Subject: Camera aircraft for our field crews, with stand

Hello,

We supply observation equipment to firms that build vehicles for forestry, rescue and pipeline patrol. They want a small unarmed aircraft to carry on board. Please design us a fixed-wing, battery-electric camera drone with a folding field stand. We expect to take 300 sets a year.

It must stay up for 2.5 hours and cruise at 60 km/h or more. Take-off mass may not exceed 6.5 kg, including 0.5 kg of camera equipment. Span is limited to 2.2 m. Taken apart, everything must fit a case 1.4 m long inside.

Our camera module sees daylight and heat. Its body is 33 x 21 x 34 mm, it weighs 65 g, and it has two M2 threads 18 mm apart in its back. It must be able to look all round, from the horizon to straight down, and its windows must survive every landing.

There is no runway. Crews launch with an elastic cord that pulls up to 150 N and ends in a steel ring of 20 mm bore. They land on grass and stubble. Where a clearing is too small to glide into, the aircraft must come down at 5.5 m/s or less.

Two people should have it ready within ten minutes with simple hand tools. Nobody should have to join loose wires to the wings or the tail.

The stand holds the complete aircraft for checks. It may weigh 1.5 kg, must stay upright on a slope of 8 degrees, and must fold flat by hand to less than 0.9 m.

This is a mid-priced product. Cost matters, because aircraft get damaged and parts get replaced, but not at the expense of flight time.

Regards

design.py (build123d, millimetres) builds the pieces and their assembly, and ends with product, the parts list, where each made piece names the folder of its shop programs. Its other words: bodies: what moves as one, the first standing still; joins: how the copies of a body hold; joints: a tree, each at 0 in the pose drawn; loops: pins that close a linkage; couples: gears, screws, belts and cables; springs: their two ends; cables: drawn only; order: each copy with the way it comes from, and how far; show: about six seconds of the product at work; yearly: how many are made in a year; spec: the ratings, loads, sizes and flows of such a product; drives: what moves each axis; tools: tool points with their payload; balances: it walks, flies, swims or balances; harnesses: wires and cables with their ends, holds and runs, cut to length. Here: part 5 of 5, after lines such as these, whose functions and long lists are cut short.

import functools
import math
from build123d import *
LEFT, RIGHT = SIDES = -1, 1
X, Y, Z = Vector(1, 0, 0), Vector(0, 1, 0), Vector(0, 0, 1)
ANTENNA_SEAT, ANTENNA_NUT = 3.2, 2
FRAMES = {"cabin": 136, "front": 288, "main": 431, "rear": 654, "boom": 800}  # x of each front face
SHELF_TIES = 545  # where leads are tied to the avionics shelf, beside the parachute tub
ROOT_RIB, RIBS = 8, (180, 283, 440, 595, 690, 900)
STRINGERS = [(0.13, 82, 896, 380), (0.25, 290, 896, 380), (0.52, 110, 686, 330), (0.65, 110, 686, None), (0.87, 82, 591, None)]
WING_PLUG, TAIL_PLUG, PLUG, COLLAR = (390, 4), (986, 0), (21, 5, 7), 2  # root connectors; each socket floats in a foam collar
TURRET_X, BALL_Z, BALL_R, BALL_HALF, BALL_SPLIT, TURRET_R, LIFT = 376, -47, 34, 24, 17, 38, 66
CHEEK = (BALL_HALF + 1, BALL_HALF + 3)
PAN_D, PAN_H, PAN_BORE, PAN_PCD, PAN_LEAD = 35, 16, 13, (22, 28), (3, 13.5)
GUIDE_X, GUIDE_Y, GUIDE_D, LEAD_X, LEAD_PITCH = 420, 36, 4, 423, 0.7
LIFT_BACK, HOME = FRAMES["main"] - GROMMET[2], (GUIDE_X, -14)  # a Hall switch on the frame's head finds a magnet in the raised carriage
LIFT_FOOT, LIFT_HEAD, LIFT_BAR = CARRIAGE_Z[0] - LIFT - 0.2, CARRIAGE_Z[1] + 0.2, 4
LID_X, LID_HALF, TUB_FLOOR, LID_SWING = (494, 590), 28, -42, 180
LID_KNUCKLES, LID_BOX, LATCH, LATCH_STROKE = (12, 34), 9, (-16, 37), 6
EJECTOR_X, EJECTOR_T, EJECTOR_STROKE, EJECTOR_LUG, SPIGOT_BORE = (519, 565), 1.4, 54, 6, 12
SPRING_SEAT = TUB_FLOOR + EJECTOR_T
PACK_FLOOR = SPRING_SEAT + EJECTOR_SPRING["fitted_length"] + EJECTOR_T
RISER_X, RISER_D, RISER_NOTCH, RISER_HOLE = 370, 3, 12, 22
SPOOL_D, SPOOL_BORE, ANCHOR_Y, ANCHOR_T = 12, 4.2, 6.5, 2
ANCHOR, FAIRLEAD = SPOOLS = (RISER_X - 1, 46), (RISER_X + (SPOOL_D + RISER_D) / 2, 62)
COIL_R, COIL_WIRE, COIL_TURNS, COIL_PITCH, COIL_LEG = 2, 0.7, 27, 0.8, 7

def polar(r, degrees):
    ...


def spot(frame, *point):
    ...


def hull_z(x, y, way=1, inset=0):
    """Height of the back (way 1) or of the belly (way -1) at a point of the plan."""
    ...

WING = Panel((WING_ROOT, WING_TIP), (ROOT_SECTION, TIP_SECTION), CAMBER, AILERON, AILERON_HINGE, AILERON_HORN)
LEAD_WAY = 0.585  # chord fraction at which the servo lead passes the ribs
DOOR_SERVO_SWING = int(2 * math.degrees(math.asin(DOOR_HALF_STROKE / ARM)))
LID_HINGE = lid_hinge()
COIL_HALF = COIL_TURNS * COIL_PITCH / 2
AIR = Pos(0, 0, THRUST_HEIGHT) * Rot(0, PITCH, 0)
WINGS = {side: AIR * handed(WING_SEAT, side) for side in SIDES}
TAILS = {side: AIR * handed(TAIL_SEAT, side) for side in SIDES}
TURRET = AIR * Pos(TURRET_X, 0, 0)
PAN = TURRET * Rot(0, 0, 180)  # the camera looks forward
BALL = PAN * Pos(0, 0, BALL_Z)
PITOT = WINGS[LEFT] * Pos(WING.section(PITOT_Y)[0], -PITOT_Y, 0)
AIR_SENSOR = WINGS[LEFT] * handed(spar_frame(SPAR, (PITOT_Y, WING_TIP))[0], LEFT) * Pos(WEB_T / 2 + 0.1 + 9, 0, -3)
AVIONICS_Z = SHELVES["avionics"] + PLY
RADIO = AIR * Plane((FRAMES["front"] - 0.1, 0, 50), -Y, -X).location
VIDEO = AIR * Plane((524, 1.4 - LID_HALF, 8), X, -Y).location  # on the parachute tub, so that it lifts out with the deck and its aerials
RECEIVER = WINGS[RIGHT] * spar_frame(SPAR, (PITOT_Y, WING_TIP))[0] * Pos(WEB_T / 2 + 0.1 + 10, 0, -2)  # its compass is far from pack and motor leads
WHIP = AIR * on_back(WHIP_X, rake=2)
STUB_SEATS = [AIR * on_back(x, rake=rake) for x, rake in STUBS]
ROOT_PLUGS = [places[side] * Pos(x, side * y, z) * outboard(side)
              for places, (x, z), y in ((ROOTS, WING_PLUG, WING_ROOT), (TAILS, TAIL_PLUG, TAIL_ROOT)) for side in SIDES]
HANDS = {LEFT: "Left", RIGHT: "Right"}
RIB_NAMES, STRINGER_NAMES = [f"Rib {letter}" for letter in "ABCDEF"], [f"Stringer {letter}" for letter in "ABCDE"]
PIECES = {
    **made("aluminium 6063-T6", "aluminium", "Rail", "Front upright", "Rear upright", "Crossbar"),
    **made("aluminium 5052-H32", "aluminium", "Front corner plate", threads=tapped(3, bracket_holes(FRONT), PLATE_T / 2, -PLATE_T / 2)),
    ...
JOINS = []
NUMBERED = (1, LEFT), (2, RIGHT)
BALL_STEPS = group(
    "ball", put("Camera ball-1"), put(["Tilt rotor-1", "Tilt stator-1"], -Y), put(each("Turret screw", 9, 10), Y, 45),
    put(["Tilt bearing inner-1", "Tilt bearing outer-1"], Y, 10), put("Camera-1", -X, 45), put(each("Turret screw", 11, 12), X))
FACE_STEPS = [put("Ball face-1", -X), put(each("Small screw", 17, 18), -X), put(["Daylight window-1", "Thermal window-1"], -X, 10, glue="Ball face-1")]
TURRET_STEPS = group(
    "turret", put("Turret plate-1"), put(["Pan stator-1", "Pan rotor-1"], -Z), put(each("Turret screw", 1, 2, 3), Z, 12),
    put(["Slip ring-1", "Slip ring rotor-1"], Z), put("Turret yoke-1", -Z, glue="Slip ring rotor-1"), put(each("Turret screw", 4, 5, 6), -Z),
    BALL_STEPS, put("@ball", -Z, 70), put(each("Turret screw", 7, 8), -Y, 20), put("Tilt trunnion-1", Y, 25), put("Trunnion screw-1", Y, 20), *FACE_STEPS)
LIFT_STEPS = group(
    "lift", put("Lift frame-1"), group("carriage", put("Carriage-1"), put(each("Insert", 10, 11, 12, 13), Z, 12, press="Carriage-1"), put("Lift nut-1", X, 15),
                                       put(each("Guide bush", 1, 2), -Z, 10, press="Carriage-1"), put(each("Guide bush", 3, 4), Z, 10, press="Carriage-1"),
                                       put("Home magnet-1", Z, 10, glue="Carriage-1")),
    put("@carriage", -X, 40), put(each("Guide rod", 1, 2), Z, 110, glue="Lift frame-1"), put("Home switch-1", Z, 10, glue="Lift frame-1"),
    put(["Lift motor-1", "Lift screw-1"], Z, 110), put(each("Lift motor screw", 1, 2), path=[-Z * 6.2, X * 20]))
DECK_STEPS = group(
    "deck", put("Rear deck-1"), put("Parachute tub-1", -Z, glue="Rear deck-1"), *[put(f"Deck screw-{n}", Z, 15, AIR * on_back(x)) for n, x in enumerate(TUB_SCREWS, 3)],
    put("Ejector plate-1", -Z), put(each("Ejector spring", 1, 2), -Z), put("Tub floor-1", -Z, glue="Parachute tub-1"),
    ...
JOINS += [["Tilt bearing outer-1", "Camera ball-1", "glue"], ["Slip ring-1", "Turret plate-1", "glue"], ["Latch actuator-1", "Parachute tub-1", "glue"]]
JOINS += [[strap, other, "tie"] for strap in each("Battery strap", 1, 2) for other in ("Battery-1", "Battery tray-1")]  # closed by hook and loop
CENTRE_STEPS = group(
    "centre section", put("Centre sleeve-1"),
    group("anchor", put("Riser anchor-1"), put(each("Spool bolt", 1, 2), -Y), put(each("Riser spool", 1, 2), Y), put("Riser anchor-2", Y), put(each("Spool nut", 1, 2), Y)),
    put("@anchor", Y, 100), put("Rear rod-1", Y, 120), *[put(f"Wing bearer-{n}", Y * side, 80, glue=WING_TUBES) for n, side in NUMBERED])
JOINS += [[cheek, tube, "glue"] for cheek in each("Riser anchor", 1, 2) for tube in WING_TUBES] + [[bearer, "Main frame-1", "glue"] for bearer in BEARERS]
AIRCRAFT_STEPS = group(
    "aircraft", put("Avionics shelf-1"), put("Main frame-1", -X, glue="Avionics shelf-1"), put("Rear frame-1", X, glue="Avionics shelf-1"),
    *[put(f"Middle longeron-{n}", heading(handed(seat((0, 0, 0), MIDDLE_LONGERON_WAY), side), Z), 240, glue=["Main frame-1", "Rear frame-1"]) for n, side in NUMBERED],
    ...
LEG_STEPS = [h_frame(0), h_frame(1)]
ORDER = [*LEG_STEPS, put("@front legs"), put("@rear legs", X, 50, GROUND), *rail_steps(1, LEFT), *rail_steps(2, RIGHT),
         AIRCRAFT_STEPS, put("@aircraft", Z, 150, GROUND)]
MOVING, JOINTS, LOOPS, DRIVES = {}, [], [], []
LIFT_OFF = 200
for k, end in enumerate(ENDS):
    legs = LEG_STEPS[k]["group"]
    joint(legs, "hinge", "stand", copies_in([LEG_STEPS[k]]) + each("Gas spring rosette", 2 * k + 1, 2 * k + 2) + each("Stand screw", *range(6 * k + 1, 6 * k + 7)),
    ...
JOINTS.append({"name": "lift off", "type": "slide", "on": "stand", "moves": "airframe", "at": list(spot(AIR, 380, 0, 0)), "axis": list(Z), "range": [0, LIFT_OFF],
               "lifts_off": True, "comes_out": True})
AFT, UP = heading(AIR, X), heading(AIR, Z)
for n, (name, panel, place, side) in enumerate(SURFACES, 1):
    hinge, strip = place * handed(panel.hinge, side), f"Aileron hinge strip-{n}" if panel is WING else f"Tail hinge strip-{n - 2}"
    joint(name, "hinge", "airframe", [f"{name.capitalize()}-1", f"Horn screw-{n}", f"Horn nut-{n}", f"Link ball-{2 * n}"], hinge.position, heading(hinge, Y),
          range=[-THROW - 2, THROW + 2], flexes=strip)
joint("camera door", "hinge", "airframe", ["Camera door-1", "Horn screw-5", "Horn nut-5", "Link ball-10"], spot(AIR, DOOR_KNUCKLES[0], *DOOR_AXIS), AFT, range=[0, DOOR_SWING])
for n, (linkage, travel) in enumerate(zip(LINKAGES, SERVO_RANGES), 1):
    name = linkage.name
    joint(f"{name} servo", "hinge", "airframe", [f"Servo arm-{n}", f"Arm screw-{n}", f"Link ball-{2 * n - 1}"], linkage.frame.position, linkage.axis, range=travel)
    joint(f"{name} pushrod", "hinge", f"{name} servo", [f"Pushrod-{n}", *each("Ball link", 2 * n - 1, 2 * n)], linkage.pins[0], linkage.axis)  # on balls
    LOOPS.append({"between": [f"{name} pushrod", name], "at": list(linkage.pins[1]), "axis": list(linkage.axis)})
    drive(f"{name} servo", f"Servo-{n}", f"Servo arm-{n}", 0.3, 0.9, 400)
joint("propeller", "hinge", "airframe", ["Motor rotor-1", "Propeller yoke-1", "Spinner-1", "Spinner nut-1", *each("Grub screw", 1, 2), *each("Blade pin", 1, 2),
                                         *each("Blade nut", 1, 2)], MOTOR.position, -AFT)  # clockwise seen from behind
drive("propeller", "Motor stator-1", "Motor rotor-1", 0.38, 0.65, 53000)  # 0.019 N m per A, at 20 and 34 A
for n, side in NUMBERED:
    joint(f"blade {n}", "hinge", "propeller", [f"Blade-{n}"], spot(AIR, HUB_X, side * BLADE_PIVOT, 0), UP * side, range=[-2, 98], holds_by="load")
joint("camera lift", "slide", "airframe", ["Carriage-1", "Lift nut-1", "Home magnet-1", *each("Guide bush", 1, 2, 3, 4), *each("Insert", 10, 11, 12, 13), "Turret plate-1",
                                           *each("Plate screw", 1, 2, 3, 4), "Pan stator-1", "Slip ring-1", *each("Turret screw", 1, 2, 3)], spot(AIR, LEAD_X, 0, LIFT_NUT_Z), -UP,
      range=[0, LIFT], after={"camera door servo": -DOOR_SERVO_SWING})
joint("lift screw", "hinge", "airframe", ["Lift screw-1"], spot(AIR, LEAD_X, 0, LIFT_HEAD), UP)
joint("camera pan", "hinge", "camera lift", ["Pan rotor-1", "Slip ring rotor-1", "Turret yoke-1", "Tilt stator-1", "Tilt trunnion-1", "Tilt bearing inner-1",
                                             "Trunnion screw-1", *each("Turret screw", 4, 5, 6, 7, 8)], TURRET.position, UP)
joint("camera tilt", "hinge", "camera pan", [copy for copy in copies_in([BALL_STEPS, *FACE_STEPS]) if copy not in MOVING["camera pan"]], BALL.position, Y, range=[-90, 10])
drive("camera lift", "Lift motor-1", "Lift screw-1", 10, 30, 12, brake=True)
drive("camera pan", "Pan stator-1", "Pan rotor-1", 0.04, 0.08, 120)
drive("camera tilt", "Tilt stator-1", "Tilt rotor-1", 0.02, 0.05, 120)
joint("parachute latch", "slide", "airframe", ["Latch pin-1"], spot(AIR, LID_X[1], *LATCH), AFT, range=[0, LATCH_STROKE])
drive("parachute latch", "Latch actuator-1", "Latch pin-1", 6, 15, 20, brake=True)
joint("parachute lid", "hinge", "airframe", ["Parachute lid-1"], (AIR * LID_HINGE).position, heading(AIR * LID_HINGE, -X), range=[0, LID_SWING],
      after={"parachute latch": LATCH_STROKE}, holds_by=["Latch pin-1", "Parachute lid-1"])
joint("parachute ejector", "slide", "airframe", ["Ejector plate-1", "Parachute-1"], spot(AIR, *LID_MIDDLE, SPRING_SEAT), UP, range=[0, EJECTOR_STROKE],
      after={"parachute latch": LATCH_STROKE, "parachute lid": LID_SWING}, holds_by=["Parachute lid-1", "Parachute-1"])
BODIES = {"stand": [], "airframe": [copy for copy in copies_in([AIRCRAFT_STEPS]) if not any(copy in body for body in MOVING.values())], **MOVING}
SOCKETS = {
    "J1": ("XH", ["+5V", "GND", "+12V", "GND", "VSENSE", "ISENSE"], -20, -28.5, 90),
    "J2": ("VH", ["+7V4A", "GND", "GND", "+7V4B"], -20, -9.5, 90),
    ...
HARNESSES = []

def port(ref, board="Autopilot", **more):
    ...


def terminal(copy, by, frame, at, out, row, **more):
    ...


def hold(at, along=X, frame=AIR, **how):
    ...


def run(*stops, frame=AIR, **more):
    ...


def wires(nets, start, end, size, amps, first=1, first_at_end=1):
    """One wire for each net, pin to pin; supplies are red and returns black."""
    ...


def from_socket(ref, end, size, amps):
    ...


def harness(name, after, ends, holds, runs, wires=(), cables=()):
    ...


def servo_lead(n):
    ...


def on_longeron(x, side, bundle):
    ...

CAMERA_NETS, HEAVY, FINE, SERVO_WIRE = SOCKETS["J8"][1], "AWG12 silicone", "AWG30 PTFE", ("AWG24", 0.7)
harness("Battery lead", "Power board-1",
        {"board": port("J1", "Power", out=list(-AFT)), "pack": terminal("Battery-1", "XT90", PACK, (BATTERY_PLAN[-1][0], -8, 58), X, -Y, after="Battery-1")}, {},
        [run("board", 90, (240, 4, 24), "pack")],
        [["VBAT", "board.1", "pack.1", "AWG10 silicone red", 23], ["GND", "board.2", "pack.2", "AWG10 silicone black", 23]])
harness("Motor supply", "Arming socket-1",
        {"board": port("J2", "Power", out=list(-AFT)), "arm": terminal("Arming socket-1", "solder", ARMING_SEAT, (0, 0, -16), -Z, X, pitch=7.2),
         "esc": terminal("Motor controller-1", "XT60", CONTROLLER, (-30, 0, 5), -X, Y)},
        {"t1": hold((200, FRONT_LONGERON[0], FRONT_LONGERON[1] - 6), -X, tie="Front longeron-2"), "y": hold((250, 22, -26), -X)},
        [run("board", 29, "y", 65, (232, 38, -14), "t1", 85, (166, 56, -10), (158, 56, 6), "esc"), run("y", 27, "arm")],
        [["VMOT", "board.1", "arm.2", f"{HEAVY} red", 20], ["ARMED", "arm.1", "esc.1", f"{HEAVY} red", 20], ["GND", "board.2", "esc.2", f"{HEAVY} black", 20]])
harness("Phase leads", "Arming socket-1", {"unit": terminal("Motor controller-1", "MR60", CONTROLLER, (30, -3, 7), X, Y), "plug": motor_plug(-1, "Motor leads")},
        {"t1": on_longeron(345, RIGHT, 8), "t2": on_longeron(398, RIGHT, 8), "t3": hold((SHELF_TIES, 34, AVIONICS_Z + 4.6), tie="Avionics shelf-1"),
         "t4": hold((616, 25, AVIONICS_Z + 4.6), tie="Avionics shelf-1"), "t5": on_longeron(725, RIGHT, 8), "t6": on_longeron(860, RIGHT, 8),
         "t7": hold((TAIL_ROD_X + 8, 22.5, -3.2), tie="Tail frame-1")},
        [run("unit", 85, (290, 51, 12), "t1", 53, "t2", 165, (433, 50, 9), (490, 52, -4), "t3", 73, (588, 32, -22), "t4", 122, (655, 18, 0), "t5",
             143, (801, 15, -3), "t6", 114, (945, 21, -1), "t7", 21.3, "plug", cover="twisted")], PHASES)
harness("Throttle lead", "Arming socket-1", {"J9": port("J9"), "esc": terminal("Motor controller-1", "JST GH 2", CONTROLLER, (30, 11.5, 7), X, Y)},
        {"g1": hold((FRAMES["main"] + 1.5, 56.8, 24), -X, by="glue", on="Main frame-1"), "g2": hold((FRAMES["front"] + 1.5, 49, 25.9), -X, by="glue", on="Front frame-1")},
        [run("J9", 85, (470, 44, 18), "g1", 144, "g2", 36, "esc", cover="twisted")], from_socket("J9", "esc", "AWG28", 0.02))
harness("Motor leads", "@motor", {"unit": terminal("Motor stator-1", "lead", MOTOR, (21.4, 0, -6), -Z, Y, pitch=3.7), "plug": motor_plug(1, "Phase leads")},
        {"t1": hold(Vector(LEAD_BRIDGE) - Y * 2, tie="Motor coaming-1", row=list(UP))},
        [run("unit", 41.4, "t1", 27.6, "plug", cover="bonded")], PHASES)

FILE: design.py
harness("Forward loom", "Small screw-10",
        {**{ref: port(ref) for ref in ("J1", "J2", "J3", "J4")}, "power": port("J3", "Power"), "servos": port("J4", "Power"),
         "radio": terminal("Command radio-1", "JST GH 4", RADIO, (16, -8, 10), Z, Y, after="Command radio-1"), "door": servo_lead(5)},
        {"y": hold((452, -34, 22), -Y), "t1": on_longeron(390, LEFT, 8), "t2": on_longeron(340, LEFT, 8), "t3": on_longeron(258, LEFT, 7.4)},
        [run("J1", 34, "y"), run("J2", 38, "y"), run("J3", 60, "y"), run("J4", 70, "y"), run("y", 75, (433, -50, 12), "t1", 50, "t2", 90, (290, -50, 9), "t3", cover="braid"),
         run("t2", 165, (306, -44, -30), (298, -22, -70), (280, -12, -72), (274, 4, -61), "door"),
         run("t3", 55, (244, -42, 6), "power"), run("t3", 60, (238, -44, -8), "servos"), run("t3", 80, (246, -38, 24), "radio")],
        from_socket("J1", "power", "AWG24", 1) + from_socket("J2", "servos", "AWG20", 2.3) + from_socket("J3", "radio", "AWG28", 0.4) + from_socket("J4", "door", *SERVO_WIRE))
harness("Lift lead", "Board screw-8", {"J5": port("J5"), "motor": terminal("Lift motor-1", "lead", AIR, (LEAD_X + 5, 0, 51), X, Y, pitch=1)}, {},
        [run("J5", 95, (446, 26, 30), (445, 8, 49), "motor")], from_socket("J5", "motor", "AWG28", 0.3))
harness("Home switch lead", "Board screw-8", {"J16": port("J16"), "hall": terminal("Home switch-1", "lead", AIR, (*HOME, LIFT_HEAD + LIFT_BAR + 3.1), Z, Y, pitch=1.3)}, {},
        [run("J16", 110, (458, 8, 30), (433, -14, 47), "hall")], from_socket("J16", "hall", "AWG28", 0.02))
harness("Camera lead", "Board screw-8",  # plugged and tied to the turret while that hangs below its place
        {"J8": port("J8"), "J15": port("J15"), "ring": terminal("Slip ring-1", "JST SH 6", TURRET, (0, 0, PAN_H + 5), Z, X),
         "pan": terminal("Pan stator-1", "JST SH 4", TURRET, (*PAN_LEAD, PAN_H), Z, X)},
        {"y": hold((459, 31, 16), Z), "t1": hold((GUIDE_X - 2.5, 18, LIFT_HEAD + LIFT_BAR + 1.4), -X, tie="Lift frame-1"),
         "t2": hold((TURRET_X - 22, 0, PAN_H + 4.4), Y, tie="Turret plate-1", after="@turret")},
        [run("J8", 28, "y", 75, (450, 24, 40), (433, 18, 45), "t1", 128, (398, -8, 30), (372, -29, 26), "t2", cover="twisted"), run("J15", 29, "y", cover="twisted"),
         run("t2", 52, (360, 12, 27), (372, 5, 32), "ring", cover="twisted"), run("t2", 60, (362, 18, 25), (378, 16, 31), "pan", cover="twisted")],
        from_socket("J8", "ring", FINE, 0.45) + from_socket("J15", "pan", FINE, 0.2))
YOKE_WAYS = {side: [(0, side * 20, -7), (0, side * 32, -16), (0, side * 34, -40), (0, side * 30, BALL_Z)] for side in SIDES}
for name, side, nets, length, more, end in (
        ("Tilt motor lead", 1, CAMERA_NETS[:4], 79, [], terminal("Tilt stator-1", "JST SH 4", BALL, (0, CHEEK[0], 0), Y, X, fitted_in_place=True)),
        ("Camera ball lead", -1, CAMERA_NETS, 117, [(1, -20, BALL_Z), (12, -17, BALL_Z), (22, -15, BALL_Z)],  # plugged in from the front, before the ball's face goes on
         terminal("Camera-1", "JST SH 6", BALL, (15, -11, -1), X, Z, fitted_in_place=True))):
    harness(name, "Tilt trunnion-1", {"ring": terminal("Slip ring rotor-1", "lead", PAN, (0, side * 1.5, -2), -Z, X, pitch=0.8), "unit": end}, {},
            [run("ring", length, *YOKE_WAYS[side], *more, "unit", frame=PAN, cover="sleeve")], wires(nets, "ring", "unit", FINE, 0.25))
harness("Aft loom", "Board screw-8",
        {**{ref: port(ref) for ref in ("J10", "J11", "J12")}, "latch": terminal("Latch actuator-1", "JST GH 3", AIR, (LID_X[1] + 24, *LATCH), X, Y),
         **{HANDS[side]: terminal(f"Root socket-{n + 2}", "solder", ROOT_PLUGS[n + 1], (0, -PLUG[1] - 0.3, 0), -Y, X, pitch=2) for n, side in NUMBERED}},
        {"y": hold((492, -40, -2)), "t0": hold((SHELF_TIES, -34, AVIONICS_Z + 2.4), tie="Avionics shelf-1"),
         "t1": hold((612, -25, AVIONICS_Z + 2.4), tie="Avionics shelf-1"),
         "t2": on_longeron(725, LEFT, 4.2), "t3": on_longeron(880, LEFT, 4.2), "z": hold((972, 0, -6))},
        [*[run(ref, length, (483, SOCKETS[ref][3] - 5, 4), "y") for ref, length in (("J10", 35), ("J11", 45), ("J12", 60))],
         run("y", 65, (510, -42, -16), "t0", 70, (590, -31, -24), "t1", 130, (655, -16, -2), "t2", 165, (801, -15, -4), "t3", 100, "z"),
         run("t1", 170, (640, -18, -16), (640, 8, 0), (620, -6, 10), (640, -20, 26), "latch"),  # long enough to unplug with the deck lifted out
         *[run("z", 80, (1000, side * 8, 4), (TAIL_PLUG[0], side * 16, 20), HANDS[side]) for side in SIDES]],
        from_socket("J10", "Left", *SERVO_WIRE) + from_socket("J11", "Right", *SERVO_WIRE) + from_socket("J12", "latch", "AWG26", 0.2))
harness("Video lead", "Board screw-8", {"J13": port("J13", keyed="yellow sleeve on the plug"), "video": terminal("Video transmitter-1", "JST GH 4", VIDEO, (-16, 18, 4), Y, X)}, {},
        [run("J13", 180, (474, -24, 8), (470, 12, 14), (480, 10, 32), (488, -28, 38), "video", cover="twisted")], from_socket("J13", "video", "AWG28", 0.4))
COAX = [{"kind": "coax", "d": 1.37, "from": "unit", "to": "aerial"}]
harness("Radio pigtail", "Command radio-1",
        {"unit": terminal("Command radio-1", "SMA", RADIO, (0, 0, 10), Z, X), "aerial": terminal("Whip socket-1", "lead", WHIP, (0, 0, -ANTENNA_SEAT - 8), -Z, X)}, {},
        [run("unit", 125, (232, -30, 48), "aerial")], cables=COAX)
for n, way, length, points in ((1, -1, 75, [(464, -22, 26), (470, -2, 38)]), (2, 1, 90, [(596, -30, 18), (604, -6, 22)])):
    harness(f"Video pigtail {n}", f"Antenna nut-{n}",
            {"unit": terminal("Video transmitter-1", "SMA", VIDEO, (way * 23, 10, 5), X * way, Y),
             "aerial": terminal(f"Antenna socket-{n}", "lead", STUB_SEATS[n - 1], (0, 0, -ANTENNA_SEAT - 8), -Z, X)}, {}, [run("unit", length, *points, "aerial")], cables=COAX)
for n, side in NUMBERED:
    hand, ref = HANDS[side], f"J{n + 5}"
    nets, holes = SOCKETS[ref][1], [(p.X, side * p.Y, p.Z) for p in (WING.middle(y, LEAD_WAY) for y in RIBS[:-1])]
    inboard = [terminal(f"Root plug-{k + 1}", "solder", ROOT_PLUGS[k], (0, PLUG[1], 0), Y, X, pitch=1.6) for k in (n - 1, n + 1)]
    harness(f"{hand} root lead", "Board screw-8",
            {ref: port(ref), "root": terminal(f"Root socket-{n}", "solder", ROOT_PLUGS[n - 1], (0, -PLUG[1] - 0.3, 0), -Y, X, pitch=1.6)},
            {"g": hold((FRAMES["main"] + 1.5, side * 49, 31.3), -X, by="glue", on="Main frame-1")},
            [run(ref, 68, (462, side * 46, 22), "g", 75, (412, side * 46, 34), (394, side * 43, 43), (WING_PLUG[0], side * 52, 50), "root")],
            wires(nets[:3], ref, "root", *SERVO_WIRE) + wires(nets[3:], ref, "root", "AWG28", 0.1, 4, 4))
    sensor = (terminal("Airspeed sensor-1", "JST GH 4", AIR_SENSOR, (2, 10, 5), Y, X) if side == LEFT else
              terminal("Satellite receiver-1", "JST GH 6", RECEIVER, (2, -10, 4), -Y, X))
    slack = [(p.X, side * p.Y, p.Z) for p in (WING.middle(y, f) for y, f in ((704, 0.52), (714, 0.45), (724, 0.52)))]  # lets the servo come out of its pocket
    crossing = WING.middle(STRINGERS[2][3], STRINGERS[2][0])
    harness(f"{hand} wing lead", f"Sensor patch-{n}", {"root": inboard[0], "servo": servo_lead(n), "sensor": sensor},
            {f"g{k}": hold(Vector(holes[k]) - Z * 2.3, Y * side, WINGS[side], by="glue", on=f"{RIB_NAMES[k]}-{n}") for k in range(len(holes))},
            [run("root", 110, "g0", 103.3, "g1", 157.5, "g2", 155.5, "g3", 95.3, "g4", 85, *slack, "servo", frame=WINGS[side], cover="twisted"),
             run("g1", 90, (crossing.X, side * crossing.Y, crossing.Z), "sensor", frame=WINGS[side])],
            wires(nets[:3], "root", "servo", *SERVO_WIRE) + wires(nets[3:], "root", "sensor", "AWG28", 0.1, 4))
    harness(f"{hand} tail lead", f"Root plug-{n + 2}", {"root": inboard[1], "servo": servo_lead(n + 2)}, {},
            [run("root", 75, (976, side * 60, 0), (992, side * 64, 0), "servo", frame=TAILS[side])], wires(SOCKETS[f"J{n + 9}"][1], "root", "servo", *SERVO_WIRE))
    harness(f"{'Total' if side == LEFT else 'Static'} pressure hose", "@pitot",
            {"probe": terminal("Pitot probe-1", "fitting", PITOT, (30, side * 2.5, 0), X, Y),
             "sensor": terminal("Airspeed sensor-1", "fitting", AIR_SENSOR, (-9, side * 2.5, 5), -X, Y)}, {},
            [run("probe", 44, "sensor")], cables=[{"kind": "PU hose 3x2", "d": 3, "from": "probe", "to": "sensor"}])
# The riser is 3 mm UHMWPE braid (8 kN). It leaves by a notch in the lid, and lies along the far side of the back under tear-off tape, which is left out
RISER_EYE = (SPOOL_D + RISER_D) / 2
RISER_WAY = [*[(x, y, hull_z(x, y) + over, way) for x, y, over, way in (
                 (LID_X[0] + 4.3, RISER_NOTCH, -LID_BOX + 1, UP),
                 *[(x, y, RISER_D / 2 + 0.3, -AFT) for x, y in ((LID_X[0] - 2, RISER_NOTCH), (475, 11), (452, 9), (420, 5), (FAIRLEAD[0] + 12, 0))])],
             (FAIRLEAD[0], 0, FAIRLEAD[1] + RISER_EYE + 0.3, -AFT), (RISER_X, 0, FAIRLEAD[1], -UP),
             *[(ANCHOR[0] + x, 0, ANCHOR[1] + z, (UP * x - AFT * z) / RISER_EYE) for x, z in (polar(RISER_EYE, a) for a in (150, 210, 270, 330, 390))],
             (RISER_X, 0, FAIRLEAD[1] - 3, UP)]
RISER_CORD = {"d": RISER_D, "finish": "#7f8d96 fabric", "through": [["airframe", list(spot(AIR, x, y, z)), list(way)] for x, y, z, way in RISER_WAY]}


def controls(roll, pitch, yaw):
    return {"left aileron servo": roll, "right aileron servo": -roll, "left ruddervator servo": pitch + yaw, "right ruddervator servo": pitch - yaw}


product = {
    "name": "Fixed-wing reconnaissance drone on its folding stand",
    "yearly": 300,
    "pieces": PIECES,
    "bodies": BODIES,
    "joins": JOINS,
    "joints": JOINTS,
    "loops": LOOPS,
    "couples": [{"follows": "lift screw", "drive": "camera lift", "ratio": 360 / LEAD_PITCH, "between": ["Lift screw-1", "Lift nut-1"]}],
    "drives": DRIVES,
    "tools": [{"on": "Camera ball-1", "at": list(BALL.position), "payload_kg": 0.2}],  # on top of the camera unit drawn, 0.3 kg: 0.5 kg of payload in all
    "balances": True,
    "springs": [{"copy": "Lid spring-1", "from": ["airframe", list(spot(AIR * LID_HINGE, COIL_HALF, COIL_LEG, -COIL_R))],
                 "to": ["parachute lid", list(spot(AIR * LID_HINGE, -COIL_HALF, -COIL_LEG, -COIL_R))]},
                *[{"copy": f"Ejector spring-{n}", "from": ["airframe", list(spot(AIR, x, 0, SPRING_SEAT))],
                   "to": ["parachute ejector", list(spot(AIR, x, 0, PACK_FLOOR - EJECTOR_T))]} for n, x in enumerate(EJECTOR_X, 1)]],
    "harnesses": HARNESSES,
    "cables": [RISER_CORD],
    "order": ORDER,
    "show": [
        {"move": {"lift off": LIFT_OFF, "blade 1": 90, "blade 2": 90, "propeller": 360, "camera door servo": -DOOR_SERVO_SWING, **controls(24, 24, 0)}, "seconds": 1.2},
        {"move": {"propeller": 1440, "camera lift": LIFT, **controls(-24, -24, 0)}, "seconds": 1.5},
        {"move": {"propeller": 2520, "camera pan": 90, "camera tilt": -30, **controls(12, 0, 24)}, "seconds": 1.2},
        {"move": {"propeller": 3600, "camera pan": 200, "camera tilt": -85, **controls(0, 0, 0)}, "seconds": 1.2},
        {"move": {"propeller": 3960, "blade 1": 0, "blade 2": 0, "camera lift": 0, "parachute latch": LATCH_STROKE}, "seconds": 1.2},
        {"move": {"camera door servo": 0, "parachute lid": LID_SWING}, "seconds": 0.7},
        {"move": {"parachute ejector": EJECTOR_STROKE}, "seconds": 0.4},
    ],
    "spec": {"grams": 6750, "volts": 21.6, "run_hours": 2.5},  # 5.5 kg at take-off, and an estimated 1.25 kg of stand
}
